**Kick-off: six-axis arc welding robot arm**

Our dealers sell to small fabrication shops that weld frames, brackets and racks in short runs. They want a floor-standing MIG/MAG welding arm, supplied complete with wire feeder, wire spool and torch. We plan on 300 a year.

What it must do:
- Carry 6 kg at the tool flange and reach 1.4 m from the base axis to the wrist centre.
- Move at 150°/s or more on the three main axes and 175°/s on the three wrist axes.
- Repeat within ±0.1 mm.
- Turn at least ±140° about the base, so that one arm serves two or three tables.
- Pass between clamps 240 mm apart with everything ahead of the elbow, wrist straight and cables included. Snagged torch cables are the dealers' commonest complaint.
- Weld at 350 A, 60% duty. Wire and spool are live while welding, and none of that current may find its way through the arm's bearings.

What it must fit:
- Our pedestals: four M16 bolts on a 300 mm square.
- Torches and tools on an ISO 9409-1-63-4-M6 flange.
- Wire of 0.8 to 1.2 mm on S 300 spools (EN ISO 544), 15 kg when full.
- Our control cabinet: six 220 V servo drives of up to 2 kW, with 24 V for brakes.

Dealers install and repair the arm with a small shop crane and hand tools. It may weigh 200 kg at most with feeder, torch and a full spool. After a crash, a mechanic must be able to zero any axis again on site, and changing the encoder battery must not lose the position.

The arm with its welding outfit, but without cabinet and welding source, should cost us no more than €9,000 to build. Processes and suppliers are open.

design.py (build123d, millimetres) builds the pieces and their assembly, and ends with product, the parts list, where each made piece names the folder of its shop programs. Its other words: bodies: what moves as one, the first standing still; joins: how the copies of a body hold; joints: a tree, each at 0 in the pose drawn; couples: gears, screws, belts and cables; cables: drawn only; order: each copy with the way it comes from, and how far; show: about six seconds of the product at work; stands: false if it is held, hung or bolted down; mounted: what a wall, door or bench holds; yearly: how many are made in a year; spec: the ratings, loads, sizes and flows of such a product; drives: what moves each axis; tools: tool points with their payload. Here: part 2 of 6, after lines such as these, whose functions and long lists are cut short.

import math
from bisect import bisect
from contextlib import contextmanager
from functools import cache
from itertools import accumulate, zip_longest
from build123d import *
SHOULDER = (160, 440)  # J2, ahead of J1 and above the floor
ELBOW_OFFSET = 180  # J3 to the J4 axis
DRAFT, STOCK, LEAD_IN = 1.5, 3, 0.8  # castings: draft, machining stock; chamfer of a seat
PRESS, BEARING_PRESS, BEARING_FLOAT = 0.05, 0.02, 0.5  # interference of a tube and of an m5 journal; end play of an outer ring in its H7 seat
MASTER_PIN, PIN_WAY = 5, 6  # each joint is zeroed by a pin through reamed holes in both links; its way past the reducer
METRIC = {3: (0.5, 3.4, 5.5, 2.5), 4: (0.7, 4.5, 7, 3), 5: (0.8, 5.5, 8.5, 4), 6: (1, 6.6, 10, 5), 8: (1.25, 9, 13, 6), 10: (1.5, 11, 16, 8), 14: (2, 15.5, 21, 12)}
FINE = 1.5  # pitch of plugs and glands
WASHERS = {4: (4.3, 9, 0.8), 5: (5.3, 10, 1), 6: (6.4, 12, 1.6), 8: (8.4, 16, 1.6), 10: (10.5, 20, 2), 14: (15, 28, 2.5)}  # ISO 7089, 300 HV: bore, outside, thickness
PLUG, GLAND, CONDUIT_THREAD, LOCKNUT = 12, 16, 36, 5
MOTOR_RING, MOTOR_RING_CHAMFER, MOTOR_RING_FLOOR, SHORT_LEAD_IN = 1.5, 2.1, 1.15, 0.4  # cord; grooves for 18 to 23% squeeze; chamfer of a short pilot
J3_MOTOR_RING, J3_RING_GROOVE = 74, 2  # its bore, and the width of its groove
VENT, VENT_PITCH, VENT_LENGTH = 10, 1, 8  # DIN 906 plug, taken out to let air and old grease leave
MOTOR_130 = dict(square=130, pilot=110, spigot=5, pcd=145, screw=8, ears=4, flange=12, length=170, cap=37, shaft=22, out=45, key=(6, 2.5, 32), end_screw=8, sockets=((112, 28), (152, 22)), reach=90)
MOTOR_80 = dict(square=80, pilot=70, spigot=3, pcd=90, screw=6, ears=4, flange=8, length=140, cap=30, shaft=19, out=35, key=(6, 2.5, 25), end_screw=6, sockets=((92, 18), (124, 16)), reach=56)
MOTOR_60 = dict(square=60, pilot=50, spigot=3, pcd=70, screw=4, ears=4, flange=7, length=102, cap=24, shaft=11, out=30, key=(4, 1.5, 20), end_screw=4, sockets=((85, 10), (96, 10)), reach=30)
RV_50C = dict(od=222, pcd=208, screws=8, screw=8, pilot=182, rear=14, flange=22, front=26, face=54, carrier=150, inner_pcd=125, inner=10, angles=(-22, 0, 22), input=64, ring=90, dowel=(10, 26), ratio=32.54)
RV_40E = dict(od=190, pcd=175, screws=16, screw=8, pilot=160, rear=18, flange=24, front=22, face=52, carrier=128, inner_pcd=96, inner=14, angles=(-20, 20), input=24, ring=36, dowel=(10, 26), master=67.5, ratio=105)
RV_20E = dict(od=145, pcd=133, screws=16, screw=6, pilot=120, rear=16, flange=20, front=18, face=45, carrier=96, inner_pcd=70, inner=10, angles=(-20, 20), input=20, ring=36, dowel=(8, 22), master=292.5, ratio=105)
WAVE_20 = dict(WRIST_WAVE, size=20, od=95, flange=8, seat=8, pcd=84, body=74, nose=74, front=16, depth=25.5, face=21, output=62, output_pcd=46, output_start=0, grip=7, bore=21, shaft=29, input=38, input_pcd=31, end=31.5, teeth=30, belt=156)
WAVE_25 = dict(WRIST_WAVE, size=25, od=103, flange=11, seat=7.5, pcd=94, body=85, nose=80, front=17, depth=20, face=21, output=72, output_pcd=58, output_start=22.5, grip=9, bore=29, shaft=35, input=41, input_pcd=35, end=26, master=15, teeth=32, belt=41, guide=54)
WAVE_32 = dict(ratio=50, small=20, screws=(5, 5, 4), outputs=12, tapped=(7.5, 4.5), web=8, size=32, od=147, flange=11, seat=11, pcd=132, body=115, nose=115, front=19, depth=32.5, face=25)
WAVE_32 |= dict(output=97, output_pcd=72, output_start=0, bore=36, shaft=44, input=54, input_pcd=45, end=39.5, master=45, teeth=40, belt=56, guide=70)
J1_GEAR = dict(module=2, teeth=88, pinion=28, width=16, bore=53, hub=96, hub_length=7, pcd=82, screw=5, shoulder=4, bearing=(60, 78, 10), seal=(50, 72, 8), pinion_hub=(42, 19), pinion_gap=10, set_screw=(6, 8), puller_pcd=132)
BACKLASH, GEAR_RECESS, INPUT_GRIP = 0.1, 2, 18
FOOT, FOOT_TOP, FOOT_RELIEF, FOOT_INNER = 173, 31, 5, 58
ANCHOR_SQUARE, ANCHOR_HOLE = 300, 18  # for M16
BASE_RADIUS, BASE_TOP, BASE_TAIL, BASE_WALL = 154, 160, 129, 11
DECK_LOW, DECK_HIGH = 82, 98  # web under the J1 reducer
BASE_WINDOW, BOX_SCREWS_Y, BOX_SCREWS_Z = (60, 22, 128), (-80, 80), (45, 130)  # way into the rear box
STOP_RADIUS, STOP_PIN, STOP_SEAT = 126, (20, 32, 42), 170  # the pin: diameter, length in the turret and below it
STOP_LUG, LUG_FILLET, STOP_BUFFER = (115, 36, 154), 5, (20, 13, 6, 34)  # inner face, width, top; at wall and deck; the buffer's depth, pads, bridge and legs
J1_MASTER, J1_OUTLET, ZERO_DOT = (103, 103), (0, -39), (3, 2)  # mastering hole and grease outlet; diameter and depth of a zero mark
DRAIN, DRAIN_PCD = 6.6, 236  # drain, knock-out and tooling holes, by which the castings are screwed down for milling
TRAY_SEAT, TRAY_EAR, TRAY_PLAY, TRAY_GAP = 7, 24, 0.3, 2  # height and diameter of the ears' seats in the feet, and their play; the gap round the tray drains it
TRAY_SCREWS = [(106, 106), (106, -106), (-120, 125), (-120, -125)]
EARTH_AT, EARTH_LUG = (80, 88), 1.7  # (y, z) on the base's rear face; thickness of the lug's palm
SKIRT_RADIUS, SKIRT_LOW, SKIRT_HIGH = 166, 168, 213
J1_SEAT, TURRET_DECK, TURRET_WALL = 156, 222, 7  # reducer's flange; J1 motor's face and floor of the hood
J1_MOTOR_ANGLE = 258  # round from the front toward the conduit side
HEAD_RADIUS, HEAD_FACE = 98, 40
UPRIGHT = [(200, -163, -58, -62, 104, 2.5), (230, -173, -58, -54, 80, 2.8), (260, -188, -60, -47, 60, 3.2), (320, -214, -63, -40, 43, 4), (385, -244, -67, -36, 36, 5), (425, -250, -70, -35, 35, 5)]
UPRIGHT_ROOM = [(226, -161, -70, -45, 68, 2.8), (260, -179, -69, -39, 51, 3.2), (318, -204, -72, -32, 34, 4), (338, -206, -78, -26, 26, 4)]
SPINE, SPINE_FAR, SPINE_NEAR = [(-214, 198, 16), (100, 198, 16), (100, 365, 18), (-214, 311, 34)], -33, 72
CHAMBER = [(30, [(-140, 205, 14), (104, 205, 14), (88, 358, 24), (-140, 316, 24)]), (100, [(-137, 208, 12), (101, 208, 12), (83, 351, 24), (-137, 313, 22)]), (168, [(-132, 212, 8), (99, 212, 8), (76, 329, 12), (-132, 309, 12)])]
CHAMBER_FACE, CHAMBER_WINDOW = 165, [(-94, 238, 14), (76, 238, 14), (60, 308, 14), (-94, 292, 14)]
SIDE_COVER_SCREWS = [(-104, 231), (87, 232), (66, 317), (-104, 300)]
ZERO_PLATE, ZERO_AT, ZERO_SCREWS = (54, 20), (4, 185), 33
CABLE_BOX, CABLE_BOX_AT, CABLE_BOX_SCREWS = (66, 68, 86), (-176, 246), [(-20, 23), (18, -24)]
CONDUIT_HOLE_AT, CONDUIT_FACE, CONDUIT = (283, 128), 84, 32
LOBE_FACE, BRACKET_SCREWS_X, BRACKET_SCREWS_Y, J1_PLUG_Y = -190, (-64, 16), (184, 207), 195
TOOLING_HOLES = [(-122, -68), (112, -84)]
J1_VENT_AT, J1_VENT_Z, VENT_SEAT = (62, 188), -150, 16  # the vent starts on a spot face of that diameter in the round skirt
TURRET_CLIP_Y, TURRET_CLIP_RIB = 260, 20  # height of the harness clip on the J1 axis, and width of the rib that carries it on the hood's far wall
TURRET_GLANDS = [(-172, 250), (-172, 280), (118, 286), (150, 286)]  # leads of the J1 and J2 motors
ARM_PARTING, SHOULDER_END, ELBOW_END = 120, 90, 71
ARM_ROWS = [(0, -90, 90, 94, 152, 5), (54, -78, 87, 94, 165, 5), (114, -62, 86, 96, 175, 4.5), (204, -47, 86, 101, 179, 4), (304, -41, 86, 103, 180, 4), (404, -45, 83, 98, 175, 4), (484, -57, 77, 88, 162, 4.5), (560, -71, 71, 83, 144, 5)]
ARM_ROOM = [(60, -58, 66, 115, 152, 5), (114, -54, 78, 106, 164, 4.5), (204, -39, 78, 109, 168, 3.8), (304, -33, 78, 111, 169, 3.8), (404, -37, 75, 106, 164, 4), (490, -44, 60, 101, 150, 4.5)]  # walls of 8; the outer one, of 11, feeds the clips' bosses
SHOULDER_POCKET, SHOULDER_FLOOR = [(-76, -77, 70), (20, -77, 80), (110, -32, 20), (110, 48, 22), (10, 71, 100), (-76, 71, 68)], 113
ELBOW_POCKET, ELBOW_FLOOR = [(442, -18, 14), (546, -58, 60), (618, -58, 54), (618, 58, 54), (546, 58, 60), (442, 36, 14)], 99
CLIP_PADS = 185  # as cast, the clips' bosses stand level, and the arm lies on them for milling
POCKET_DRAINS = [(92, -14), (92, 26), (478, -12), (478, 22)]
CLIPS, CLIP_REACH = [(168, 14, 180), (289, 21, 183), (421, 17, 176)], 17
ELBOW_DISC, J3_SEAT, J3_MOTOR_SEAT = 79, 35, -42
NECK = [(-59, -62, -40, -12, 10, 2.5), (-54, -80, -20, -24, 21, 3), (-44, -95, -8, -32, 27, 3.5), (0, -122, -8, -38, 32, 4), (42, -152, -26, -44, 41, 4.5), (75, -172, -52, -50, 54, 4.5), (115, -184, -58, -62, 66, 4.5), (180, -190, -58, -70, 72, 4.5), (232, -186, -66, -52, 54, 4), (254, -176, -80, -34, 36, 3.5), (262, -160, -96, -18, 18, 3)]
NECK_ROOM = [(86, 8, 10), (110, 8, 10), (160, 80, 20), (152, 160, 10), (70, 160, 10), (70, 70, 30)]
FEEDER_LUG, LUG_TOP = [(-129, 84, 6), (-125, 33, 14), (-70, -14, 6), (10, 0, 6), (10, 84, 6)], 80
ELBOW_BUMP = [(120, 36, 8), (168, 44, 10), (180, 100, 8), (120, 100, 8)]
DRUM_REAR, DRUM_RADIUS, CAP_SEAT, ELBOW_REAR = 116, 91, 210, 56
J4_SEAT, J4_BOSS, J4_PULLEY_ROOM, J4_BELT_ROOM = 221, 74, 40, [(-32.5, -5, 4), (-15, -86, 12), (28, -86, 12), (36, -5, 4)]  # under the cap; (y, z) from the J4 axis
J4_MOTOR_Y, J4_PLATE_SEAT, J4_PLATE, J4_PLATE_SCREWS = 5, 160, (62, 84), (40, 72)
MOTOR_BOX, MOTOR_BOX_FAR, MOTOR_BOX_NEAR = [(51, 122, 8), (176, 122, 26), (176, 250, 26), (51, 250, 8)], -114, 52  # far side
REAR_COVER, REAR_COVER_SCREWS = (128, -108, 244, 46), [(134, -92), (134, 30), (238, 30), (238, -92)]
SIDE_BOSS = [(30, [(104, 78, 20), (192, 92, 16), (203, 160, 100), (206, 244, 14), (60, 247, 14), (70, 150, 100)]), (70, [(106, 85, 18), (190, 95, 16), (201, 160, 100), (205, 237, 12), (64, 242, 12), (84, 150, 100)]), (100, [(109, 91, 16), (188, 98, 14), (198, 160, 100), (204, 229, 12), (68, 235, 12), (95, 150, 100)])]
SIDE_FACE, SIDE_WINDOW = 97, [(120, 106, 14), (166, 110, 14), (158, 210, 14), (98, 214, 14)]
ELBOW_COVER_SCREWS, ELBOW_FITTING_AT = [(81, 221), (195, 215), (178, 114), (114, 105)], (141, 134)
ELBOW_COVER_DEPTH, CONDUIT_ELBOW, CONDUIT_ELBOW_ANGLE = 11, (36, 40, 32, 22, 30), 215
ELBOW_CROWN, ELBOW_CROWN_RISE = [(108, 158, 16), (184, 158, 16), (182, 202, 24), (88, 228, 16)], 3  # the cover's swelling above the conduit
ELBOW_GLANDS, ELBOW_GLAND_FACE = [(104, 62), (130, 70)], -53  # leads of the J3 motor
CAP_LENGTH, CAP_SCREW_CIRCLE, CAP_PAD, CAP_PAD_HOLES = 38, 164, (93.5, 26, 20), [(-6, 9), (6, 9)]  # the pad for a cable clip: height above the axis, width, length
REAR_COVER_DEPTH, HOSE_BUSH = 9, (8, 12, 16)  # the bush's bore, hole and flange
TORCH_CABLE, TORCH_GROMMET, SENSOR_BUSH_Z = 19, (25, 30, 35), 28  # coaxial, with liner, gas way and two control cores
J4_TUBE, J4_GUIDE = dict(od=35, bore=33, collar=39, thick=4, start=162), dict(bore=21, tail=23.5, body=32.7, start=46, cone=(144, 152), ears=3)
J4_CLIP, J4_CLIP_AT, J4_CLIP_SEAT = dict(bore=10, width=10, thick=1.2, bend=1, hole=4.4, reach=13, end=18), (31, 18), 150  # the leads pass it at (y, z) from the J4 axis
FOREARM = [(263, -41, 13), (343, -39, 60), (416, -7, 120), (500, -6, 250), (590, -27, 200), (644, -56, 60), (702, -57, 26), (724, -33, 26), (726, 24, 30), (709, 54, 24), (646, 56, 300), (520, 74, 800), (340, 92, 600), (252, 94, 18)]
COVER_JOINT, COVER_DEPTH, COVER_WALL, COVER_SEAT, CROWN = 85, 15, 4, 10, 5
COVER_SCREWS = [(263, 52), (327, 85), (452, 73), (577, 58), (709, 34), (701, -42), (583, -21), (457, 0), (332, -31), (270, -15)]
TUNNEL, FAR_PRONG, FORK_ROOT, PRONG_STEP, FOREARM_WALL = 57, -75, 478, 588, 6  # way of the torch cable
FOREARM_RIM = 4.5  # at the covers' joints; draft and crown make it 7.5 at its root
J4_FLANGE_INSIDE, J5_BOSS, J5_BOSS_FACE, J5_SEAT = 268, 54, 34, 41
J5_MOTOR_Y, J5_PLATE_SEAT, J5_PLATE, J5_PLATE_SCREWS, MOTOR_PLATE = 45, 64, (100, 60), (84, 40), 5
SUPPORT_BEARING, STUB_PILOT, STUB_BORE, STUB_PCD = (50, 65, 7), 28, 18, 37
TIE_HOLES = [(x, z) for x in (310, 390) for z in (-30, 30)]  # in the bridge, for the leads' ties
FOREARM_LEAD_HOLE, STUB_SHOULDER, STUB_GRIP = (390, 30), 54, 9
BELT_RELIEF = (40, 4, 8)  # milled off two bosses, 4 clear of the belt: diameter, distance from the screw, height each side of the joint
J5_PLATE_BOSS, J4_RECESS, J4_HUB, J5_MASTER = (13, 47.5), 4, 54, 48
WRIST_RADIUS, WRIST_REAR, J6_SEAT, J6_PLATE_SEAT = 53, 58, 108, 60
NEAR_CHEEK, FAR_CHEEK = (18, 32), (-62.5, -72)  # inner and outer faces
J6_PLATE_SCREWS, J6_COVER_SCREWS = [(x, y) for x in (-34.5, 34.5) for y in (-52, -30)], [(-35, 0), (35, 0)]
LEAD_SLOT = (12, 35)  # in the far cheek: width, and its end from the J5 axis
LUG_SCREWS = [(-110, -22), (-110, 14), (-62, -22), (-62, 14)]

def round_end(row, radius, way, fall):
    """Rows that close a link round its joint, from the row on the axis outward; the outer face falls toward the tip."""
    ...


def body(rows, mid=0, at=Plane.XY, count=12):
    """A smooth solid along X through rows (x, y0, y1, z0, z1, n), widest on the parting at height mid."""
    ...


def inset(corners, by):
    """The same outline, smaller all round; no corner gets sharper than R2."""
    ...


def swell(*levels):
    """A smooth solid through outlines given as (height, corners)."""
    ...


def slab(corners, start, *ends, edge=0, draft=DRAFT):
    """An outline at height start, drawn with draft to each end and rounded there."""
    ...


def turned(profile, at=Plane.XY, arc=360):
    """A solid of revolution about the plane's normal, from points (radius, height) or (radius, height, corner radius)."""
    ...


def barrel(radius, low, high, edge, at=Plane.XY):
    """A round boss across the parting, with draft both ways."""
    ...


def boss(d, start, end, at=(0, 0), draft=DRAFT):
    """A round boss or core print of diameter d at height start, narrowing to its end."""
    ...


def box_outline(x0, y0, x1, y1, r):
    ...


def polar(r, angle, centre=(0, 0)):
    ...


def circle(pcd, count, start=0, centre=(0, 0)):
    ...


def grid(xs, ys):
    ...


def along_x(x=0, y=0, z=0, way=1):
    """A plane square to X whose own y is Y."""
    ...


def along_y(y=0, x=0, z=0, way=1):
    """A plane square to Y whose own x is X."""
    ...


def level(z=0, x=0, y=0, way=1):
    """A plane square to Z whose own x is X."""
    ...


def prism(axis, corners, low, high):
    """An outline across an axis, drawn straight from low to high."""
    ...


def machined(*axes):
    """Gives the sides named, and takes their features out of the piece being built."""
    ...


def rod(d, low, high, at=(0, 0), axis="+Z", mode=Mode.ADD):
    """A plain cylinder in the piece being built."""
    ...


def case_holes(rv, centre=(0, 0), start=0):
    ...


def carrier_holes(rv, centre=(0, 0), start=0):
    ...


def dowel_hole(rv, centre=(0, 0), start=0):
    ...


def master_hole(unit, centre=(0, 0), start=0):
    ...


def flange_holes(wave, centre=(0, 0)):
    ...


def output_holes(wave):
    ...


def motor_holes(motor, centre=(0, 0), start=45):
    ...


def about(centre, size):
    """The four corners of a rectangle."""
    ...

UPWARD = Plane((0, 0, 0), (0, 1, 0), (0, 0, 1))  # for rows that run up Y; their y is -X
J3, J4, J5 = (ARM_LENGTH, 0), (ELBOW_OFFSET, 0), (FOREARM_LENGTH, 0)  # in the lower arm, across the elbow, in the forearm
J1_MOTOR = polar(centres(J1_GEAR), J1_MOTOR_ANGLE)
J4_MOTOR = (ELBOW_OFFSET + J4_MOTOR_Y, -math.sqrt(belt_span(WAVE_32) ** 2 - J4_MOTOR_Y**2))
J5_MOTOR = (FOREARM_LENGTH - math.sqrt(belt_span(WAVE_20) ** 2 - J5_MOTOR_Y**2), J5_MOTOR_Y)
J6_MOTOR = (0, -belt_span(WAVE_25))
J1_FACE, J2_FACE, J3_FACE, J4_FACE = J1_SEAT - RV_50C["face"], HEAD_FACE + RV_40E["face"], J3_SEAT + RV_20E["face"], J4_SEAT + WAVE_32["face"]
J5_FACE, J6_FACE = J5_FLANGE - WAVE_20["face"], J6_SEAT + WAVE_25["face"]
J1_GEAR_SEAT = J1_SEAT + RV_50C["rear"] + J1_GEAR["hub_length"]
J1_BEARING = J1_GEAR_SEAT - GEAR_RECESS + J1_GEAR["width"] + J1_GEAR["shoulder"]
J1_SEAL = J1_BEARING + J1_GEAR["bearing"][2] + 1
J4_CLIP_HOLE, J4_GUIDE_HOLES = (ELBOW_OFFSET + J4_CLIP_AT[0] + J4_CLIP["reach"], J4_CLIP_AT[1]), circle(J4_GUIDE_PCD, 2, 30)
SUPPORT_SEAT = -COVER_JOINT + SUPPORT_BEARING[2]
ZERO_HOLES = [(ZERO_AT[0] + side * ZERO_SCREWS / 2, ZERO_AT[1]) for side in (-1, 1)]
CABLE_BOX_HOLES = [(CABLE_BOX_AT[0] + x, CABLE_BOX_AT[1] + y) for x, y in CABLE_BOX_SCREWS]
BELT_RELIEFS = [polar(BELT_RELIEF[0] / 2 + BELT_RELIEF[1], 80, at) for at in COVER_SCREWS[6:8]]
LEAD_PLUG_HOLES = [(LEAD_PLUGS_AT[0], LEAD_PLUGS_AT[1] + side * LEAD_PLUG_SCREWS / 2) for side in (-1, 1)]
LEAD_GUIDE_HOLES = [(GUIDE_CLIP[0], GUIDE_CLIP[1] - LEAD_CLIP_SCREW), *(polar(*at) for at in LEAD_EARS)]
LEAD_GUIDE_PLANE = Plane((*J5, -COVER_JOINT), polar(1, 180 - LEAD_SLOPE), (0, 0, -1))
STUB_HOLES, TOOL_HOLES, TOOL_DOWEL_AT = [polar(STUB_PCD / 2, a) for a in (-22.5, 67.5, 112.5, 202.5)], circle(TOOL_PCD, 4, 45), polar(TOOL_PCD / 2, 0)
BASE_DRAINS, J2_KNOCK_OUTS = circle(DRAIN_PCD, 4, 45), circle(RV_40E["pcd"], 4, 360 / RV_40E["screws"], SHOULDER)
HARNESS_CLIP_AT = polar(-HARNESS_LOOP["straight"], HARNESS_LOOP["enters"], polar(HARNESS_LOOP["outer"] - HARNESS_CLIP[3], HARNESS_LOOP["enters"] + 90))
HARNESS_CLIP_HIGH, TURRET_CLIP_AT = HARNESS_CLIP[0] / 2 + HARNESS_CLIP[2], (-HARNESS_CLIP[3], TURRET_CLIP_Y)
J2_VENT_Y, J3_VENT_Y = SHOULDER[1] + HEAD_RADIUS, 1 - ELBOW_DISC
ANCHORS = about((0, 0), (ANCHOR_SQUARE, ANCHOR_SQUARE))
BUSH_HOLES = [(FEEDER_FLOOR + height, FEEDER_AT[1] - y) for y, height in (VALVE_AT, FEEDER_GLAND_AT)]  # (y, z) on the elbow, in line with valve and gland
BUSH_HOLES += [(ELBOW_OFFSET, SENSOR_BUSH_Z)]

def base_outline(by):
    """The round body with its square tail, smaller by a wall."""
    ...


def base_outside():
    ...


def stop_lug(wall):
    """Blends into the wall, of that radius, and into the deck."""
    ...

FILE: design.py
@cache
def base_core():
    """Cable room below the deck, reducer room above it, and the way to the rear box."""
    inside, (half, low, high) = BASE_RADIUS - BASE_WALL - 2, BASE_WINDOW
    with BuildPart(mode=Mode.PRIVATE) as core:
        add(Solid.extrude_taper(Pos(0, 0, FOOT_RELIEF) * base_outline(BASE_WALL), (0, 0, BASE_TOP - BASE_WALL - FOOT_RELIEF), 1.2))
        add(turned([(0, DECK_LOW), (inside + 9, DECK_LOW, 6), (inside + 9, BASE_TOP), (0, BASE_TOP)]), mode=Mode.SUBTRACT)
        add(Pos(0, 0, FOOT_RELIEF) * Solid.extrude_taper(base_outline(BASE_WALL), (0, 0, 30), 3).mirror(Plane.XY))
        pad = J1_FACE + 2 * STOCK
        add(turned([(0, pad), (84, pad, 3), (88, DECK_HIGH, 4), (inside - 1, DECK_HIGH, 6), (inside, BASE_TOP - 1), (inside - 3, BASE_TOP + 30), (0, BASE_TOP + 30)]))
        add(stop_lug(inside - 0.5), mode=Mode.SUBTRACT)
        rod(42, DECK_LOW - 1, pad + 1)
        add(prism("+X", box_outline(-half, low, half, high, 14), -FOOT - 1, -inside - 14))
        add(slab(box_outline(-FOOT - 40, -half - 6, -FOOT - 1.5, half + 6, 6), FOOT_RELIEF, high + 6) - base_outside())
        add(prism("+X", box_outline(-half, low, half, high, 14), -FOOT - 20, -FOOT))
    return core.part.solid()


def make_base():
    with BuildPart() as base:
        add(base_outside())
        add(base_core(), mode=Mode.SUBTRACT)
        with machined("-Z", "+Z", "-X", "-Y") as (under, top, rear, near):
            under.face("feet", (-FOOT - 2, -FOOT - 2, FOOT + 2, FOOT + 2), 0)
            under.drill("anchor holes", ANCHOR_HOLE, 0, FOOT_TOP + 1, ANCHORS)
            under.counterbore("carrier screw seats", 20, DECK_LOW, DECK_LOW + 2, carrier_holes(RV_50C))
            under.drill("carrier screw holes", METRIC[10][1], DECK_LOW + 2, J1_FACE + 7, carrier_holes(RV_50C))
            under.bore("tube collar seat", 60, DECK_LOW, DECK_LOW + 2, cored=38)
            under.bore("guard tube seat", J1_GEAR["seal"][0], DECK_LOW + 2, J1_FACE + 1, cored=38, fit=True)
            under.tap("harness clip screw", 5, DECK_LOW, 11, [HARNESS_CLIP_AT])
            under.counterbore("tray seats", TRAY_EAR, 0, TRAY_SEAT, TRAY_SCREWS)
            under.tap("tray screws", 5, TRAY_SEAT, 12, TRAY_SCREWS)
            under.tap("grease outlet", VENT, DECK_LOW, 12, [J1_OUTLET], VENT_PITCH, J1_FACE - DECK_LOW + 1)
            top.drill("drain holes", DRAIN, DECK_HIGH, DECK_LOW - 1, BASE_DRAINS)
            top.bore("reducer pad", 182, J1_FACE + 2 * STOCK, J1_FACE + 3, cored=38)
            top.bore("carrier pilot", RV_50C["carrier"], J1_FACE + 3, J1_FACE, cored=38, fit=True)
            top.ring_seat("carrier", RV_50C, J1_FACE, cored=38)
            top.dowel("carrier", RV_50C, J1_FACE, dowel_hole(RV_50C))
            top.drill("mastering hole", MASTER_PIN, BASE_TOP, BASE_TOP - 10, [J1_MASTER], ream=True)
            top.pocket("buffer seat", box_outline(-STOP_RADIUS - 13, -STOP_LUG[1] / 2 - 9, -STOP_RADIUS + 16, STOP_LUG[1] / 2 + 9, 6.5), BASE_TOP + 1, STOP_LUG[2])
            top.tap("buffer screw", 6, STOP_LUG[2], 12, [(-STOP_RADIUS, 0)])
            near.drill("zero mark", ZERO_DOT[0], -BASE_RADIUS + 2, -BASE_RADIUS + 2.5 + ZERO_DOT[1], [(ZERO_AT[0], BASE_TOP - 7)])
            top.counterbore("anchor seats", 32, FOOT_TOP, FOOT_TOP - 1.5, ANCHORS)
            rear.face("rear box face", (-FOOT - 2, -1, FOOT + 2, BASE_TOP + 2), -FOOT, stock=6)
            rear.tap("rear box and earth screws", 6, -FOOT, 17, [*grid(BOX_SCREWS_Y, BOX_SCREWS_Z), EARTH_AT])
    return base.part


# ---------------------------------------------------------------- turret
@cache
def turret_outside():
    x, z = J1_MOTOR
    with BuildPart(mode=Mode.PRIVATE) as cast:
        skirt = [(0, J1_SEAT - 2 * STOCK), (113, J1_SEAT - STOCK, 2), (115, SKIRT_LOW - 1), (SKIRT_RADIUS, SKIRT_LOW + 1.5, 3), (SKIRT_RADIUS, SKIRT_HIGH, 8), (0, SKIRT_HIGH + 8)]
        add(turned(skirt, along_y()))
        add(body(UPRIGHT, at=UPWARD))
        add(barrel(HEAD_RADIUS + 1, -HEAD_FACE - STOCK, HEAD_FACE + STOCK, 5, level(0, *SHOULDER)))
        add(slab(SPINE, 0, SPINE_FAR, SPINE_NEAR, edge=12))
        add(swell(*CHAMBER))
        add(slab(box_outline(x - 75.5, SKIRT_LOW + 2, x + 71.5, TURRET_DECK - 1.5, 9), -20, LOBE_FACE - STOCK, draft=1.2))  # carries the J1 motor and the spool
        add(slab(box_outline(x - 68, SKIRT_LOW + 12, x + 66, TURRET_DECK + 7, 6), -20, z - 70, draft=1.2))
        add(slab(box_outline(ZERO_AT[0] - 30, ZERO_AT[1] - 12, ZERO_AT[0] + 30, ZERO_AT[1] + 13, 4), 150, CHAMBER_FACE + STOCK, draft=3))
        add([boss(32, -20, -51, at, 4) for at in TURRET_GLANDS[2:]])
    return cast.part.solid()


def grease_core(r, floor, step, wide, top, at=(0, 0)):
    """The room behind a reducer, of radius r up to the step and wide from there to the top, with its print."""
    return turned([(0, floor), (r, floor, 8), (r + 3, step), (wide, step, 3), (wide + 1, top), (wide - 1, top + 30), (0, top + 30)], level(0, *at))


def j2_core():
    return grease_core(60, -24, 23, 75, HEAD_FACE + STOCK, SHOULDER)


@cache
def turret_core():
    """The hood's cable room, the J1 gear room and the pockets of the skirt."""
    floor = lambda corners, y: [(x, max(height, y), r) for x, height, r in inset(corners, TURRET_WALL)]
    (_, root), (middle, waist), (_, rim) = CHAMBER
    with BuildPart(mode=Mode.PRIVATE) as core:
        add(turned([(0, 112), (156, 120), (159, SKIRT_LOW + 1), (117, SKIRT_LOW + 1), (114, J1_SEAT - STOCK + 0.5), (87, J1_SEAT - STOCK + 0.5), (86, J1_BEARING - 4, 6), (31, J1_BEARING - 4), (30, J1_SEAL), (21, J1_SEAL), (21, TURRET_DECK + 10), (0, TURRET_DECK + 10)], along_y()))
        for start, arc in ((14, 42), (144, 202)):
            add(turned([(123, SKIRT_LOW - 4), (156, SKIRT_LOW - 4), (155, SKIRT_HIGH - 11, 6), (124, SKIRT_HIGH - 11, 6)], along_y(), arc).rotate(Axis.Y, start))
        add(slab(floor(SPINE, TURRET_DECK), 0, SPINE_FAR + TURRET_WALL - 0.5, SPINE_NEAR - TURRET_WALL, edge=5))
        add(swell((20, floor(root, TURRET_DECK + 1)), (middle, floor(waist, TURRET_DECK + 1)), (CHAMBER_FACE - 9, floor(inset(rim, -1), TURRET_DECK + 2))))
        add(body(UPRIGHT_ROOM, at=UPWARD, count=7))
        add(slab(CHAMBER_WINDOW, CHAMBER_FACE - 14, CHAMBER_FACE + 36, draft=3))
        add(turned([(0, CONDUIT_FACE - 11), (27, CONDUIT_FACE - 11, 3), (29, CONDUIT_FACE + 20), (0, CONDUIT_FACE + 20)], along_x(0, *CONDUIT_HOLE_AT)), mode=Mode.SUBTRACT)
        (x, y), half = TURRET_CLIP_AT, TURRET_CLIP_RIB / 2
        add(slab(box_outline(x - half, TURRET_DECK - half, x + half, y + half, 6), SPINE_FAR, -HARNESS_CLIP_HIGH, edge=2), mode=Mode.SUBTRACT)
    return core.part.solid()

def make_turret():
    x, z = J1_MOTOR
    with BuildPart() as turret:
        add(turret_outside())
        add([turret_core(), j2_core()], mode=Mode.SUBTRACT)
        with machined("+Z", "-Z", "-Y", "+Y", "+X", "-X") as (near, far, under, top, front, rear):
            near.face("side cover face", (-140, SKIRT_LOW, 105, 335), CHAMBER_FACE)
            near.bore("J2 flange face", 2 * HEAD_RADIUS + 1, HEAD_FACE + STOCK + 1, HEAD_FACE, SHOULDER, cored=146)
            near.bore("J2 reducer pilot", RV_40E["pilot"], HEAD_FACE, HEAD_FACE - RV_40E["rear"] - 2, SHOULDER, cored=118, fit=True)
            near.bore("J2 motor pilot", MOTOR_130["pilot"], -23, -HEAD_FACE - 1, SHOULDER, cored=106, fit=True, lead=0)  # in one set-up with the reducer's
            near.drill("J2 mastering hole", MASTER_PIN, HEAD_FACE, HEAD_FACE - 10, [master_hole(RV_40E, SHOULDER)], ream=True)
            near.tap("J2 case screws", 8, HEAD_FACE, 19, case_holes(RV_40E, SHOULDER))
            near.tap("side cover screws", 4, CHAMBER_FACE, 11, SIDE_COVER_SCREWS)
            near.tap("zero plate screws", 4, CHAMBER_FACE, 14, ZERO_HOLES)
            near.tap("cable box screws", 4, SPINE_NEAR, 10, CABLE_BOX_HOLES)
            near.counterbore("welding cable way", 30, SPINE_NEAR + 1, SPINE_NEAR - 16, [CABLE_BOX_AT])
            far.face("spool bracket face", (x - 76, SKIRT_LOW, x + 74, TURRET_DECK + 8), LOBE_FACE)
            far.drill("knock-out holes", DRAIN, -HEAD_FACE - STOCK, HEAD_FACE + STOCK + 1, J2_KNOCK_OUTS)
            far.pocket("J2 motor face", box_outline(*(c + side * (MOTOR_130["square"] / 2 + 4) for side in (-1, 1) for c in SHOULDER), 11), -HEAD_FACE - STOCK - 1, -HEAD_FACE)
            far.bore("J2 motor pilot, roughed", MOTOR_130["pilot"] - 2, -HEAD_FACE, -22, SHOULDER)
            far.lead_in("J2 motor pilot", MOTOR_130["pilot"], -HEAD_FACE, MOTOR_RING_CHAMFER, SHOULDER)
            far.tap("J2 motor screws", 8, -HEAD_FACE, 17, motor_holes(MOTOR_130, SHOULDER))
            far.tap("spool bracket screws", 8, LOBE_FACE, 16, grid(BRACKET_SCREWS_X, BRACKET_SCREWS_Y))
            far.drill("J1 grease way", 8, LOBE_FACE, z - 28, [(x, J1_PLUG_Y)])
            far.tap("J1 grease plug", PLUG, LOBE_FACE, 15, [(x, J1_PLUG_Y)], FINE)
            far.counterbore("vent spot face", VENT_SEAT, J1_VENT_Z - VENT_SEAT / 2, J1_VENT_Z, [J1_VENT_AT])
            far.vent(J1_VENT_Z, -58, J1_VENT_AT)
            far.tap("J1 lead glands", GLAND, SPINE_FAR, 11, TURRET_GLANDS[:2], FINE)
            far.tap("harness clip screw", 5, SPINE_FAR, 16, [TURRET_CLIP_AT])
            far.counterbore("J2 gland seats", 30, -52, -49, TURRET_GLANDS[2:])
            far.tap("J2 lead glands", GLAND, -49, 32, TURRET_GLANDS[2:], FINE)
            under.bore("J1 flange face", 232, J1_SEAT - STOCK - 1, J1_SEAT, cored=168)
            under.bore("J1 reducer pilot", RV_50C["pilot"], J1_SEAT, J1_BEARING - 5, cored=158, fit=True)
            under.bore("J1 gear room", RV_50C["pilot"] - 1, J1_BEARING - 8, J1_BEARING, cored=56)
            under.bore("centre gear bearing seat", J1_GEAR["bearing"][1], J1_BEARING, J1_SEAL - 1 + BEARING_FLOAT, cored=56, fit=True)
            under.bore("seal seat", J1_GEAR["seal"][1], J1_SEAL - 1 + BEARING_FLOAT, J1_SEAL + J1_GEAR["seal"][2], cored=38, fit=True)
            under.bore("guard tube way", 52, J1_SEAL + J1_GEAR["seal"][2], TURRET_DECK + 8, cored=38)
            under.tap("J1 case screws", 8, J1_SEAT, 16, case_holes(RV_50C, start=J1_MOTOR_ANGLE))
            under.counterbore("stop pin face", STOP_PIN[0] + 4, J1_SEAT - STOCK - 1, STOP_SEAT, [(STOP_RADIUS, 0)])
            under.bore("stop pin seat", STOP_PIN[0], STOP_SEAT, STOP_SEAT + STOP_PIN[1], (STOP_RADIUS, 0), fit=True)
            under.drill("J1 mastering hole", MASTER_PIN, SKIRT_HIGH - 13, SKIRT_HIGH + 3, [(J1_MASTER[0], -J1_MASTER[1])], ream=True)
            top.drill("tooling holes", DRAIN, SKIRT_HIGH + 2, SKIRT_HIGH - 13, TOOLING_HOLES)
            top.vent(J2_VENT_Y, SHOULDER[1] + 58, (SHOULDER[0], 0))
            top.pocket("J1 motor face", box_outline(x - 74, z - 76, x + 68, z + 61, 11), TURRET_DECK + 7, TURRET_DECK)
            top.pocket("J1 flange relief", box_outline(x - 69, z + 44, x + 68, z + 67, 5.5), TURRET_DECK + 7, TURRET_DECK)
            top.bore("J1 motor pilot", MOTOR_130["pilot"], TURRET_DECK, TURRET_DECK - 6, J1_MOTOR, fit=True, lead=MOTOR_RING_CHAMFER)
            top.bore("pinion room", 64, TURRET_DECK - 6, J1_GEAR_SEAT - 3, J1_MOTOR)
            top.tap("J1 motor screws", 8, TURRET_DECK, 17, motor_holes(MOTOR_130, J1_MOTOR))
            front.counterbore("conduit gland seat", 50, CONDUIT_FACE + 12, CONDUIT_FACE, [CONDUIT_HOLE_AT])
            front.tap("conduit gland", CONDUIT_THREAD, CONDUIT_FACE, 16, [CONDUIT_HOLE_AT], FINE)
            rear.drill("zero mark", ZERO_DOT[0], -SKIRT_RADIUS, ZERO_DOT[1] - SKIRT_RADIUS, [(SKIRT_LOW + 8, 0)])
    return turret.part


# ---------------------------------------------------------------- lower arm
@cache
def lower_arm_outside():
    rows = [*round_end(ARM_ROWS[0], SHOULDER_END, -1, 23)[::-1], *ARM_ROWS, *round_end(ARM_ROWS[-1], ELBOW_END, 1, 16)]
    with BuildPart(mode=Mode.PRIVATE) as cast:
        add(body(rows, ARM_PARTING, count=44))
        add(boss(RV_40E["carrier"] + 24, SHOULDER_FLOOR - 1, J2_FACE - 2 * STOCK, draft=5))
        add(boss(RV_20E["carrier"] + 22, ELBOW_FLOOR + 3, J3_FACE - 2 * STOCK, J3, draft=5))
        add([boss(19, z - 7, CLIP_PADS, (x, y), 5) for x, y, z in CLIPS])
    return cast.part.solid()


@cache
def lower_arm_core():
    """The two pockets and the conduit's way between them."""
    with BuildPart(mode=Mode.PRIVATE) as core:
        add(body(ARM_ROOM, ARM_PARTING + 10, count=14))
        for pocket, floor in ((SHOULDER_POCKET, SHOULDER_FLOOR), (ELBOW_POCKET, ELBOW_FLOOR)):
            add(slab(pocket, ARM_PARTING, floor, edge=4))
            add(slab(pocket, ARM_PARTING, 200, draft=1.2))
    return core.part.solid()


def make_lower_arm():
    with BuildPart() as arm:
        add(lower_arm_outside())
        add(lower_arm_core(), mode=Mode.SUBTRACT)
        with machined("-Z", "+Z") as (inner, outer):
            for name, rv, at, face, floor in (("J2", RV_40E, (0, 0), J2_FACE, SHOULDER_FLOOR), ("J3", RV_20E, J3, J3_FACE, ELBOW_FLOOR)):
                hole, washer = METRIC[rv["inner"]][1], WASHERS[rv["inner"]][1]
                inner.bore(name + " hub face", rv["carrier"] + 24, face - 2 * STOCK, face - 3, at)
                inner.bore(name + " carrier pilot", rv["carrier"], face - 3, face, at, fit=True)
                inner.ring_seat(name, rv, face, at)
                inner.drill(name + " carrier screw holes", hole, face, floor + 1, carrier_holes(rv, at))
                inner.dowel(name, rv, face, dowel_hole(rv, at))
                inner.drill(name + " mastering hole", MASTER_PIN, face - 3, floor + 1, [master_hole(rv, at, -90)], ream=True)  # arm upright, forearm level
                outer.counterbore(name + " washer and plug seats", washer + 1.5, floor + 1, floor - 3, [at, *carrier_holes(rv, at)])
                outer.tap(name + " grease plug", PLUG, floor - 3, floor - face + 1, [at], FINE)
            outer.drill("pocket drains", DRAIN, SHOULDER_FLOOR + 1, J3_FACE, POCKET_DRAINS)
            for x, y, z in CLIPS:
                outer.counterbore("clip seat", 19, CLIP_PADS, z, [(x, y)])
                outer.tap("clip screw", 5, z, 16, [(x, y)])
    return arm.part


# ---------------------------------------------------------------- elbow
@cache
def elbow_outside():
    with BuildPart(mode=Mode.PRIVATE) as cast:
        add(barrel(ELBOW_DISC, J3_MOTOR_SEAT - STOCK, J3_SEAT + STOCK, 4))
        add(slab(FEEDER_LUG, 0, -37, 29, edge=4))
        add(body(NECK, at=UPWARD, count=22) & slab(box_outline(0, NECK[0][0] + 0.2, 200, NECK[-1][0] - 0.2, 2), 0, -80, 80))
        add(slab(ELBOW_BUMP, 0, -27, 25, edge=6))
        drum = turned([(0, DRUM_REAR - 4), (DRUM_RADIUS + 5, DRUM_REAR, 12), (DRUM_RADIUS + 4, 172, 200), (DRUM_RADIUS - 0.5, CAP_SEAT + 7), (0, CAP_SEAT + 7)], along_x(0, ELBOW_OFFSET))
        add(drum & slab(box_outline(0, 0, CAP_SEAT + 5, 300, 2), 0, -100, 100))
        add(Solid.make_cylinder(J4_BOSS + 2, J4_SEAT + 7 - CAP_SEAT, along_x(CAP_SEAT, ELBOW_OFFSET)) & slab(box_outline(0, 0, J4_SEAT + 5, 300, 2), 0, -100, 100))
        add(slab(MOTOR_BOX, 0, MOTOR_BOX_FAR, MOTOR_BOX_NEAR, edge=4, draft=1.2))
        add(swell(*SIDE_BOSS))
        add([boss(30, -30, ELBOW_GLAND_FACE - 2, at, 4) for at in ELBOW_GLANDS])
    return cast.part.solid()


def j3_core():
    return grease_core(42, -27, 22, 55, J3_SEAT + STOCK)


@cache
def elbow_core():
    """Room for the J4 motor and the plugs, with a boss for the leads' clip, and the rooms of the J4 belt and reducer."""
    floor, wide, (y, z) = J4_SEAT - WAVE_32["depth"] + STOCK, WAVE_32["body"] / 2 - STOCK, J4_CLIP_HOLE
    with BuildPart(mode=Mode.PRIVATE) as core:
        add(slab(box_outline(16, ELBOW_OFFSET - 42, J4_PLATE_SEAT - STOCK, ELBOW_OFFSET + 53, 8), 0, J4_MOTOR[1] - 41, 38, edge=4, draft=1.2))
        add(prism("+X", box_outline(y - 8, z - 8, y + 20, z + 8, 7.5), J4_CLIP_SEAT - STOCK, J4_PLATE_SEAT), mode=Mode.SUBTRACT)
        add(slab(SIDE_WINDOW, 0, -26, SIDE_FACE + 32, edge=4, draft=1.2))
        add(slab(NECK_ROOM, 0, -29, 23, edge=6))
        add(turned([(0, J4_CLIP_SEAT + 2), (J4_PULLEY_ROOM, J4_CLIP_SEAT + 2), (J4_PULLEY_ROOM, floor), (wide - 1, floor, 4), (wide, J4_SEAT + 34), (0, J4_SEAT + 37)], along_x(0, ELBOW_OFFSET)))
        add(Pos(0, ELBOW_OFFSET) * prism("+X", J4_BELT_ROOM, J4_CLIP_SEAT, floor + 1))
    return core.part.solid()


def make_elbow_housing():
    y0, z0, y1, z1 = REAR_COVER
    with BuildPart() as elbow:
        add(elbow_outside())
        add([elbow_core(), j3_core()], mode=Mode.SUBTRACT)
        with machined("+Z", "-Z", "+X", "-X", "+Y", "-Y") as (near, far, front, rear, top, under):
            near.face("side cover face", (60, 84, 210, 242), SIDE_FACE)
            near.bore("J3 flange face", 2 * ELBOW_DISC + 2, J3_SEAT + 20, J3_SEAT, cored=106)  # runs out over the disc's cast rim
            near.bore("J3 reducer pilot", RV_20E["pilot"], J3_SEAT, J3_SEAT - RV_20E["rear"] - 2, cored=84, fit=True)
            near.bore("J3 motor pilot", MOTOR_80["pilot"], -26, J3_MOTOR_SEAT - STOCK - 1, fit=True, lead=0)  # in one set-up with the reducer's
            near.drill("J3 mastering hole", MASTER_PIN, J3_SEAT, J3_SEAT - 10, [master_hole(RV_20E)], ream=True)
            near.tap("J3 case screws", 6, J3_SEAT, 17, case_holes(RV_20E))
            near.tap("side cover screws", 5, SIDE_FACE, 13, ELBOW_COVER_SCREWS)
            far.bore("J3 motor face", 2 * ELBOW_DISC, J3_MOTOR_SEAT - 7, J3_MOTOR_SEAT, cored=66)
            far.lead_in("J3 motor pilot", MOTOR_80["pilot"], J3_MOTOR_SEAT, SHORT_LEAD_IN)
            far.groove("J3 motor O-ring groove", J3_MOTOR_RING + MOTOR_RING, J3_RING_GROOVE, J3_MOTOR_SEAT, MOTOR_RING_FLOOR)
            far.tap("J3 motor screws", 6, J3_MOTOR_SEAT, 14, motor_holes(MOTOR_80))
            far.counterbore("gland seats", 28, ELBOW_GLAND_FACE - 3, ELBOW_GLAND_FACE, ELBOW_GLANDS)
            far.tap("J3 lead glands", GLAND, ELBOW_GLAND_FACE, 28, ELBOW_GLANDS, FINE)
            front.face("J4 flange face", (ELBOW_OFFSET - J4_BOSS - 4, -J4_BOSS - 4, ELBOW_OFFSET + J4_BOSS + 4, J4_BOSS + 4), J4_SEAT, stock=6)
            front.groove("cap seat", 2 * J4_BOSS + 20, 20, J4_SEAT, J4_SEAT - CAP_SEAT, J4)
            front.bore("J4 reducer pilot", WAVE_32["body"], J4_SEAT, J4_SEAT - WAVE_32["depth"] - 0.5, J4, cored=2 * J4_PULLEY_ROOM - 2, fit=True)
            front.tap("J4 flange screws", 5, J4_SEAT, 16, flange_holes(WAVE_32, J4))
            front.drill("J4 mastering hole", MASTER_PIN, J4_SEAT, J4_SEAT - 10, [master_hole(WAVE_32, J4, -90)], ream=True)
            front.tap("cap screws", 4, CAP_SEAT, 11, circle(CAP_SCREW_CIRCLE, 4, 45, J4))
            rear.pocket("rear cover face", box_outline(y0 - 12, z0 - 14, y1 + 14, z1 + 14, 11), ELBOW_REAR - 6, ELBOW_REAR)
            rear.pocket("motor plate seat", box_outline(J4_MOTOR[0] - 43.5, J4_MOTOR[1] - 35, J4_MOTOR[0] + 43.5, J4_MOTOR[1] + 36, 11), J4_PLATE_SEAT - 11, J4_PLATE_SEAT)
            rear.counterbore("lead clip seat", 20, J4_CLIP_SEAT - STOCK - 1, J4_CLIP_SEAT, [(J4_CLIP_HOLE[0] - 2, J4_CLIP_HOLE[1])])
            rear.counterbore("motor screw reliefs", 8, J4_PLATE_SEAT, J4_PLATE_SEAT + 2, motor_holes(MOTOR_60, J4_MOTOR))
            rear.tap("motor plate screws", 4, J4_PLATE_SEAT, 12, about(J4_MOTOR, J4_PLATE_SCREWS[::-1]))
            rear.tap("lead clip screw", 4, J4_CLIP_SEAT, 10, [J4_CLIP_HOLE])
            rear.tap("rear cover screws", 4, ELBOW_REAR, 11, REAR_COVER_SCREWS)
            top.pocket("feeder bracket face", box_outline(-140, -48, 20, 42, 11), LUG_TOP + 4, LUG_TOP)
            top.tap("feeder bracket screws", 8, LUG_TOP, 18, LUG_SCREWS)
            under.vent(J3_VENT_Y, -41, (0, 0))
    return elbow.part


# ---------------------------------------------------------------- cast covers
@cache
def lid_casting(outline, screws, depth, edge, boss_d):
    """Outside and core of a dished cover on its joint at z = 0, with stock below the joint and a boss at each screw."""
    outline = list(outline)
    with BuildPart(mode=Mode.PRIVATE) as core:
        add(slab(inset(outline, COVER_WALL + 1), -2, depth - COVER_WALL, edge=min(3, edge - 2), draft=3))
        add([boss(boss_d + 2, depth, -4, at, 3) for at in screws], mode=Mode.SUBTRACT)
        add(slab(inset(outline, 29), -2, -18, draft=5))
    return slab(inset(outline, -0.1), -2, depth, edge=edge, draft=3), core.part.solid()


def lid(casting, screws, d, seat, *ways):
    """Faces the joint of the cover being built and sinks its screws; ways are holes (name, diameter, place)."""
    outside, core = casting
    add(outside)
    add(core, mode=Mode.SUBTRACT)
    box = outside.bounding_box()
    with machined("-Z", "+Z") as (joint, outer):
        joint.face("joint", (box.min.X - 1, box.min.Y - 1, box.max.X + 1, box.max.Y + 1), 0, stock=2)
        joint.drill("screw holes", METRIC[d][1], 0, seat + 1, screws)
        outer.counterbore("screw seats", METRIC[d][2] + 2.5, box.max.Z, seat, screws)
        for name, across, at in ways:
            outer.counterbore(name, across, box.max.Z, box.max.Z - COVER_WALL - 0.5, [at])


def forearm_cover_casting(side=1):
    casting = lid_casting(tuple(FOREARM), tuple(COVER_SCREWS), COVER_DEPTH, 8, 12)
    return [shape if side > 0 else shape.mirror(Plane.XZ) for shape in casting]


def make_belt_cover():
    with BuildPart() as cover:
        lid(forearm_cover_casting(), COVER_SCREWS, 4, COVER_SEAT)
        with machined("-Z") as joint:
            joint.counterbore("belt reliefs", BELT_RELIEF[0], 0, BELT_RELIEF[2], BELT_RELIEFS)
    return cover.part


def make_lead_cover():
    """The belt cover's mirror image."""
    with BuildPart() as cover:
        lid(forearm_cover_casting(-1), [(x, -y) for x, y in COVER_SCREWS], 4, COVER_SEAT)
    return cover.part


def elbow_cover_casting():
    shapes = lid_casting(tuple(SIDE_BOSS[-1][1]), tuple(ELBOW_COVER_SCREWS), ELBOW_COVER_DEPTH, 6, 14)
    crown = lambda z, by: slab(inset(ELBOW_CROWN, by), z - 0.3, z + ELBOW_CROWN_RISE, edge=10, draft=65)
    return [shape.fuse(crown(z, by)).solid() for shape, z, by in zip(shapes, (ELBOW_COVER_DEPTH, ELBOW_COVER_DEPTH - COVER_WALL), (0, 2))]


def make_elbow_cover():
    with BuildPart() as cover:
        lid(elbow_cover_casting(), ELBOW_COVER_SCREWS, 5, 5)
        with machined("+Z") as outer:
            outer.counterbore("conduit fitting hole", CONDUIT_THREAD + 1, ELBOW_COVER_DEPTH, ELBOW_COVER_DEPTH - COVER_WALL - 0.5, [ELBOW_FITTING_AT])
    return cover.part


def across_rear(points):
    """From (y, z) on the elbow to the rear cover's own (x, y)."""
    return [(z, y) for y, z in points]


def rear_cover_casting():
    y0, z0, y1, z1 = REAR_COVER
    return lid_casting(tuple(box_outline(z0, y0, z1, y1, 12)), tuple(across_rear(REAR_COVER_SCREWS)), REAR_COVER_DEPTH, 5, 12)


def make_rear_cover():
    with BuildPart() as cover:
        lid(rear_cover_casting(), across_rear(REAR_COVER_SCREWS), 4, 4, ("torch cable way", TORCH_GROMMET[1], J4[::-1]))
        with machined("+Z") as outer:
            outer.drill("bush holes", HOSE_BUSH[1], REAR_COVER_DEPTH, REAR_COVER_DEPTH - COVER_WALL - 0.5, across_rear(BUSH_HOLES))
    return cover.part


@cache
def cap_casting():
    """Outside and core of the nose that shrouds the J4 reducer."""
    r, end = DRUM_RADIUS - 0.5, CAP_LENGTH
    core = turned([(0, -18), (r - 26, -18), (r - 25, -2), (r - 6, -2), (r - 7, end - 18, 10), (r - 24, end - 5, 3), (59, end - 5), (58, end), (57, end + 14), (0, end + 14)])
    bosses = [boss(13, -3, end, at, -1) for at in circle(CAP_SCREW_CIRCLE + 2, 4, 45)]
    pad = slab(box_outline(-CAP_PAD[0], -CAP_PAD[1] / 2, 10 - r, CAP_PAD[1] / 2, 3), -2, CAP_PAD[2], edge=2)
    return turned([(0, -2), (r, -2), (r - 1.5, end - 15, 14), (r - 22, end, 8), (0, end)]).fuse(pad).solid(), core.cut(*bosses)


def make_j4_cap():
    with BuildPart() as cap:
        lid(cap_casting(), circle(CAP_SCREW_CIRCLE, 4, 45), 4, 17)
        with machined("+Z", "-X") as (front, near):
            front.drill("mastering pin way", PIN_WAY + 1, CAP_LENGTH, CAP_LENGTH - 14, [master_hole(WAVE_32)])
            near.tap("pad holes", 3, -CAP_PAD[0], 12, CAP_PAD_HOLES)
    return cap.part


# ---------------------------------------------------------------- forearm
def crown(side):
    """Heights from the parting to a cover's joint as cast, each with the rise of the skin there."""
    return [(side * share * (COVER_JOINT + 2), rise * CROWN) for share, rise in ((0, 1), (0.5, 0.66), (1, 0))]


@cache
def forearm_outside():
    joint, floor = COVER_JOINT + 2, TUNNEL + FOREARM_WALL
    recess = inset(FOREARM, FOREARM_RIM)
    webs = [polar(4, 35, COVER_SCREWS[4]), polar(4, -55, COVER_SCREWS[5])]  # they join the two front bosses to the rim
    with BuildPart(mode=Mode.PRIVATE) as cast:
        for side in (1, -1):
            add(swell(*((z, inset(FOREARM, -rise)) for z, rise in crown(side))))
        add(turned([(0, J4_FACE - J4_RECESS - 3.8), (J4_HUB, J4_FACE - J4_RECESS - 2.3, 2), (J4_HUB + 0.5, J4_FACE + 4, 3), (48, J4_FACE + 10, 3), (49, J4_FLANGE_INSIDE + 2), (0, J4_FLANGE_INSIDE + 4)], along_x()))
        belt_room = slab(recess, joint + 1, floor, edge=3, draft=2).cut(*(boss(14, floor - 1, joint + 2, at, 2) for at in COVER_SCREWS + webs))
        belt_room -= slab(box_outline(J4_FACE, J5_MOTOR_Y - 31, J5_MOTOR[0] + 56, 100, 6), floor - 1, J5_PLATE_SEAT + 2, draft=5)  # the motor's pad runs into the J4 flange, which feeds it
        add([belt_room, boss(88, floor + 4, J5_SEAT + 4, J5, 3)], mode=Mode.SUBTRACT)
        lead_room = slab(recess, -joint - 1, -floor, edge=3, draft=2) & slab(box_outline(J4_FLANGE_INSIDE + 12, -90, PRONG_STEP - 20, 130, 10), -joint - 2, -floor + 1, draft=8)
        add(lead_room.cut(*(boss(14, -floor + 1, -joint - 2, at, 2) for at in COVER_SCREWS)), mode=Mode.SUBTRACT)
    return cast.part.solid()


@cache
def forearm_core():
    """The torch cable's tunnel under the bridge, whose crown it follows for an even wall, and the fork."""
    plan = [(J4_FLANGE_INSIDE + 2, -TUNNEL, 12), (PRONG_STEP - 24, -TUNNEL, 20), (PRONG_STEP, FAR_PRONG, 10), (780, FAR_PRONG, 5), (780, TUNNEL, 5), (J4_FLANGE_INSIDE + 2, TUNNEL, 12)]
    roof = [(240, 88, 2), (340, 86, 500), (520, 67.5, 2), (570, 60, 2), (570, 140, 2), (240, 140, 2)]
    fork = prism("+Y", box_outline(FORK_ROOT, -TUNNEL - 0.5, 700, TUNNEL + 0.5, 50), 0, 150)
    with BuildPart(mode=Mode.PRIVATE) as core:
        add(slab(box_outline(J4_FLANGE_INSIDE + 2, -88, 756, 112, 6), 0, FAR_PRONG - 1, TUNNEL + 1))
        add(prism("+Y", plan, -100, 130), mode=Mode.INTERSECT)
        for side in (1, -1):
            add(swell(*((z, [(x, y + rise, r) for x, y, r in roof]) for z, rise in crown(side))).cut(fork), mode=Mode.SUBTRACT)
        add(turned([(0, J5_BOSS_FACE), (J5_BOSS - 0.5, J5_BOSS_FACE, 2), (J5_BOSS + 0.5, TUNNEL + 2), (0, TUNNEL + 2)], level(0, *J5)), mode=Mode.SUBTRACT)
        add([boss(J5_PLATE_BOSS[0] + 1, TUNNEL + 2, J5_PLATE_BOSS[1], at, 3) for at in about(J5_MOTOR, J5_PLATE_SCREWS)], mode=Mode.SUBTRACT)
        add(boss(WAVE_20["body"] - 2 * STOCK, J5_BOSS_FACE - 1, J5_SEAT + 14, J5, 3))
    return core.part.solid()

def make_forearm():
    x, y = J5_MOTOR
    with BuildPart() as forearm:
        add(forearm_outside())
        add(forearm_core(), mode=Mode.SUBTRACT)
        with machined("+Z", "-Z", "-X", "-Y", "+Y") as (near, far, rear, under, top):
            near.face("belt cover joint", (248, -60, 730, 98), COVER_JOINT, stock=2)
            near.bore("J5 flange room", WAVE_20["od"] + 1, TUNNEL + FOREARM_WALL + 4, J5_SEAT, J5)
            near.bore("J5 reducer pilot", WAVE_20["body"], J5_SEAT, J5_BOSS_FACE - 1, J5, cored=60, fit=True)
            near.pocket("motor plate seat", box_outline(x - 55, y - 32, x + 55, y + 32, 6.5), J5_PLATE_SEAT + 3, J5_PLATE_SEAT)
            near.pocket("motor window", box_outline(x - 36, y - 31, x + 33, y + 31, 6.5), J5_PLATE_SEAT, TUNNEL - 1)
            near.tap("J5 flange screws", 3, J5_SEAT, 8.5, flange_holes(WAVE_20, J5))
            near.tap("motor plate screws", 5, J5_PLATE_SEAT, 12, about(J5_MOTOR, J5_PLATE_SCREWS))
            near.tap("belt cover screws", 4, COVER_JOINT, 12, COVER_SCREWS)
            near.counterbore("belt reliefs", BELT_RELIEF[0], COVER_JOINT, COVER_JOINT - BELT_RELIEF[2], BELT_RELIEFS)
            far.face("lead cover joint", (248, -60, 730, 98), -COVER_JOINT, stock=2)
            far.bore("support bearing seat", SUPPORT_BEARING[1], -COVER_JOINT, SUPPORT_SEAT + BEARING_FLOAT, J5, fit=True)
            far.bore("stub shaft way", SUPPORT_BEARING[1] - 4, SUPPORT_SEAT + BEARING_FLOAT, FAR_PRONG + 1, J5)
            far.counterbore("lead way", 18, -TUNNEL - FOREARM_WALL - 1, -TUNNEL + 2, [FOREARM_LEAD_HOLE])
            far.tap("lead cover screws", 4, -COVER_JOINT, 12, COVER_SCREWS)
            far.tap("lead plug screws", 3, -TUNNEL - FOREARM_WALL, FOREARM_WALL + 1.5, LEAD_PLUG_HOLES)
            far.tap("lead guide screws", 3, -COVER_JOINT, 7.5, [tuple(LEAD_GUIDE_PLANE.from_local_coords(at))[:2] for at in LEAD_GUIDE_HOLES])
            far.drill("J5 mastering hole", MASTER_PIN, -COVER_JOINT, FAR_PRONG + 1, [(J5[0] + J5_MASTER, 0)], ream=True)  # wrist straight
            rear.bore("J4 flange face", 2 * J4_HUB + 4, J4_FACE - J4_RECESS - 5, J4_FACE - J4_RECESS)
            rear.bore("J4 output pilot", WAVE_32["output"], J4_FACE - J4_RECESS, J4_FACE, fit=True)
            rear.bore("tube collar seat", J4_TUBE["collar"] + 1, J4_FACE, J4_FACE + J4_TUBE["thick"])
            rear.bore("guard tube seat", J4_TUBE["od"], J4_FACE + J4_TUBE["thick"], J4_FLANGE_INSIDE + 5, fit=True)
            rear.drill("output screw holes", METRIC[5][1], J4_FACE, J4_FLANGE_INSIDE + 5, output_holes(WAVE_32))
            rear.counterbore("tap ways", 6, J4_FACE, J4_FLANGE_INSIDE - 9, J4_GUIDE_HOLES)
            rear.tap("cable guide screws", 4, J4_FLANGE_INSIDE - 9, 14, J4_GUIDE_HOLES)
            rear.drill("J4 mastering hole", MASTER_PIN, J4_FACE, J4_FLANGE_INSIDE + 6, [master_hole(WAVE_32, start=-90)], ream=True)
            top.drill("tie holes", DRAIN, 100, 78, TIE_HOLES)
            under.pocket("output screw seat", box_outline(J4_FLANGE_INSIDE, -52, J4_FLANGE_INSIDE + 22, 52, 10.5), -52, 43)
    return forearm.part


# ---------------------------------------------------------------- wrist
@cache
def wrist_outside():
    front, slope = J6_SEAT + STOCK, math.tan(math.radians(1.2))
    toward_rear = along_x(front, way=-1)  # its x is Z, its y is Y
    near_cheek = [(-36, -35, 34), (80, -37.3, 2), (80, 37.3, 2), (-36, 35, 34)]
    far_cheek = [(-53, -38.5, 30), (62, -40.8, 2), (62, 40.8, 2), (-53, 38.5, 30)]
    with BuildPart(mode=Mode.PRIVATE) as cast:
        add(turned([(0, front), (WRIST_RADIUS + 0.5, front), (WRIST_RADIUS - 0.8, WRIST_REAR, 16), (0, WRIST_REAR)], along_x()))
        add(toward_rear * slab(box_outline(FAR_CHEEK[1] - 5.9, -44, NEAR_CHEEK[1] - 6, 44, 5), 0, front - J6_PLATE_SEAT + STOCK, draft=1.2))  # belt housing
        for outline, (inner, outer) in ((near_cheek, NEAR_CHEEK), (far_cheek, FAR_CHEEK)):
            way = math.copysign(1, outer)
            wedge = [(82, inner - way * 26 * slope, 0.5), (82, outer + way * 4.4, 0.5), (-60, outer + way * (4.4 - 142 * slope), 0.5), (-60, inner + way * 116 * slope, 0.5)]
            add(prism("+Z", outline, -90, 60) & prism("+Y", wedge, -50, 50))
    return cast.part.solid()


def wrist_core():
    """Rooms of the J6 reducer and its pulley."""
    front, step = J6_SEAT + STOCK, J6_SEAT - WAVE_25["depth"] + STOCK
    return turned([(0, J6_PLATE_SEAT + 9), (24, J6_PLATE_SEAT + 9, 4), (25, step), (38, step, 3), (39, front), (37, front + 40), (0, front + 40)], along_x())


def make_wrist_body():
    with BuildPart() as wrist:
        add(wrist_outside())
        add(wrist_core(), mode=Mode.SUBTRACT)
        with machined("+X", "-Z", "+Z", "-X") as (front, far, near, rear):
            front.face("J6 flange face", (-55, FAR_CHEEK[1] - 7, 55, 55), J6_SEAT)
            front.bore("J6 reducer pilot", WAVE_25["body"], J6_SEAT, J6_SEAT - WAVE_25["depth"] - 0.5, cored=40, fit=True)
            front.bore("pulley room", WAVE_25["guide"] + 6, J6_SEAT - WAVE_25["depth"] - 0.5, J6_PLATE_SEAT - 0.5)  # open to the rear, for the belt
            front.tap("J6 flange screws", 3, J6_SEAT, 10, flange_holes(WAVE_25))
            front.drill("J6 mastering hole", MASTER_PIN, J6_SEAT, J6_SEAT - 8, [master_hole(WAVE_25, start=-90)], ream=True)
            far.face("far cheek", (-55, -45, J6_SEAT + STOCK + 2, 45), FAR_CHEEK[1], stock=6)
            far.bore("stub shaft pilot", STUB_PILOT, FAR_CHEEK[1], FAR_CHEEK[0] + 0.5, fit=True)
            far.counterbore("driver holes and output screw seats", 8, FAR_CHEEK[1], J5_FACE - WAVE_20["grip"], output_holes(WAVE_20))
            far.pocket("lead slot", box_outline(-LEAD_SLOT[0] / 2, -LEAD_SLOT[1], LEAD_SLOT[0] / 2, -6, 5.5), FAR_CHEEK[1], FAR_CHEEK[0] + 1)
            far.tap("stub shaft screws", 4, FAR_CHEEK[1], 11, STUB_HOLES)
            far.drill("J5 mastering hole", MASTER_PIN, FAR_CHEEK[1], FAR_CHEEK[0], [(J5_MASTER, 0)], ream=True)
            near.bore("near cheek", 2 * J5_BOSS + 6, NEAR_CHEEK[1] + 6, NEAR_CHEEK[1])
            near.bore("J5 output pilot", WAVE_20["output"], NEAR_CHEEK[1], J5_FACE, fit=True, lead=SHORT_LEAD_IN)
            near.drill("output screw holes", METRIC[4][1], J5_FACE, NEAR_CHEEK[0] + 2, output_holes(WAVE_20))
            rear.pocket("motor plate seat", box_outline(-54, FAR_CHEEK[0] + 0.5, 54, NEAR_CHEEK[0] - 0.5, 10.5), J6_PLATE_SEAT - STOCK, J6_PLATE_SEAT)
            rear.counterbore("belt room", 50, J6_PLATE_SEAT, J6_PLATE_SEAT + 24, [(0, -24)])
            rear.counterbore("motor pulley room", 36, J6_PLATE_SEAT, J6_PLATE_SEAT + 24, [J6_MOTOR])
            rear.tap("motor plate screws", 4, J6_PLATE_SEAT, 12, J6_PLATE_SCREWS)
            rear.tap("cover screws", 3, J6_PLATE_SEAT, 10, J6_COVER_SCREWS)
    return wrist.part


# ---------------------------------------------------------------- gears
def teeth(module, count, low, high):
    """Cuts involute teeth into the piece being built; one tooth stands on X."""
    pitch, pressure = module * count / 2, math.radians(20)
    base, root, tip = pitch * math.cos(pressure), pitch - 1.25 * module, pitch + 1.05 * module
    involute = lambda r: math.tan(a := math.acos(min(base / r, 1))) - a
    half_gap = lambda r: math.degrees((math.pi * module / 2 + BACKLASH) / (2 * pitch) + involute(r) - involute(pitch))
    start, edges = max(base, root + 0.3 * module), []
    for k in range(count):
        flank = lambda r, side, gap=k: polar(r, (gap + 0.5) * 360 / count + side * half_gap(r))
        corners = [flank(start, -1), flank(root, -0.7), flank(root, 0.7), flank(start, 1)]
        edges += [Edge.make_three_point_arc(*(flank(r, side) for r in (start, pitch, tip))) for side in (-1, 1)]
        edges += [Edge.make_line(a, b) for a, b in (*zip(corners, corners[1:]), (flank(tip, 1), flank(tip, -1, k + 1)))]
    add(Solid.extrude(Pos(0, 0, low) * Face(Wire.make_circle(tip + 1), [Wire(edges)]), (0, 0, high - low)), mode=Mode.SUBTRACT)


def gear_holes(gear):
    return circle(gear["pcd"], 6, 30)


def gear_top(gear):
    return gear["width"] - GEAR_RECESS


def gear_screw_seat(gear):
    return gear_top(gear) - gear["screw"] - 1
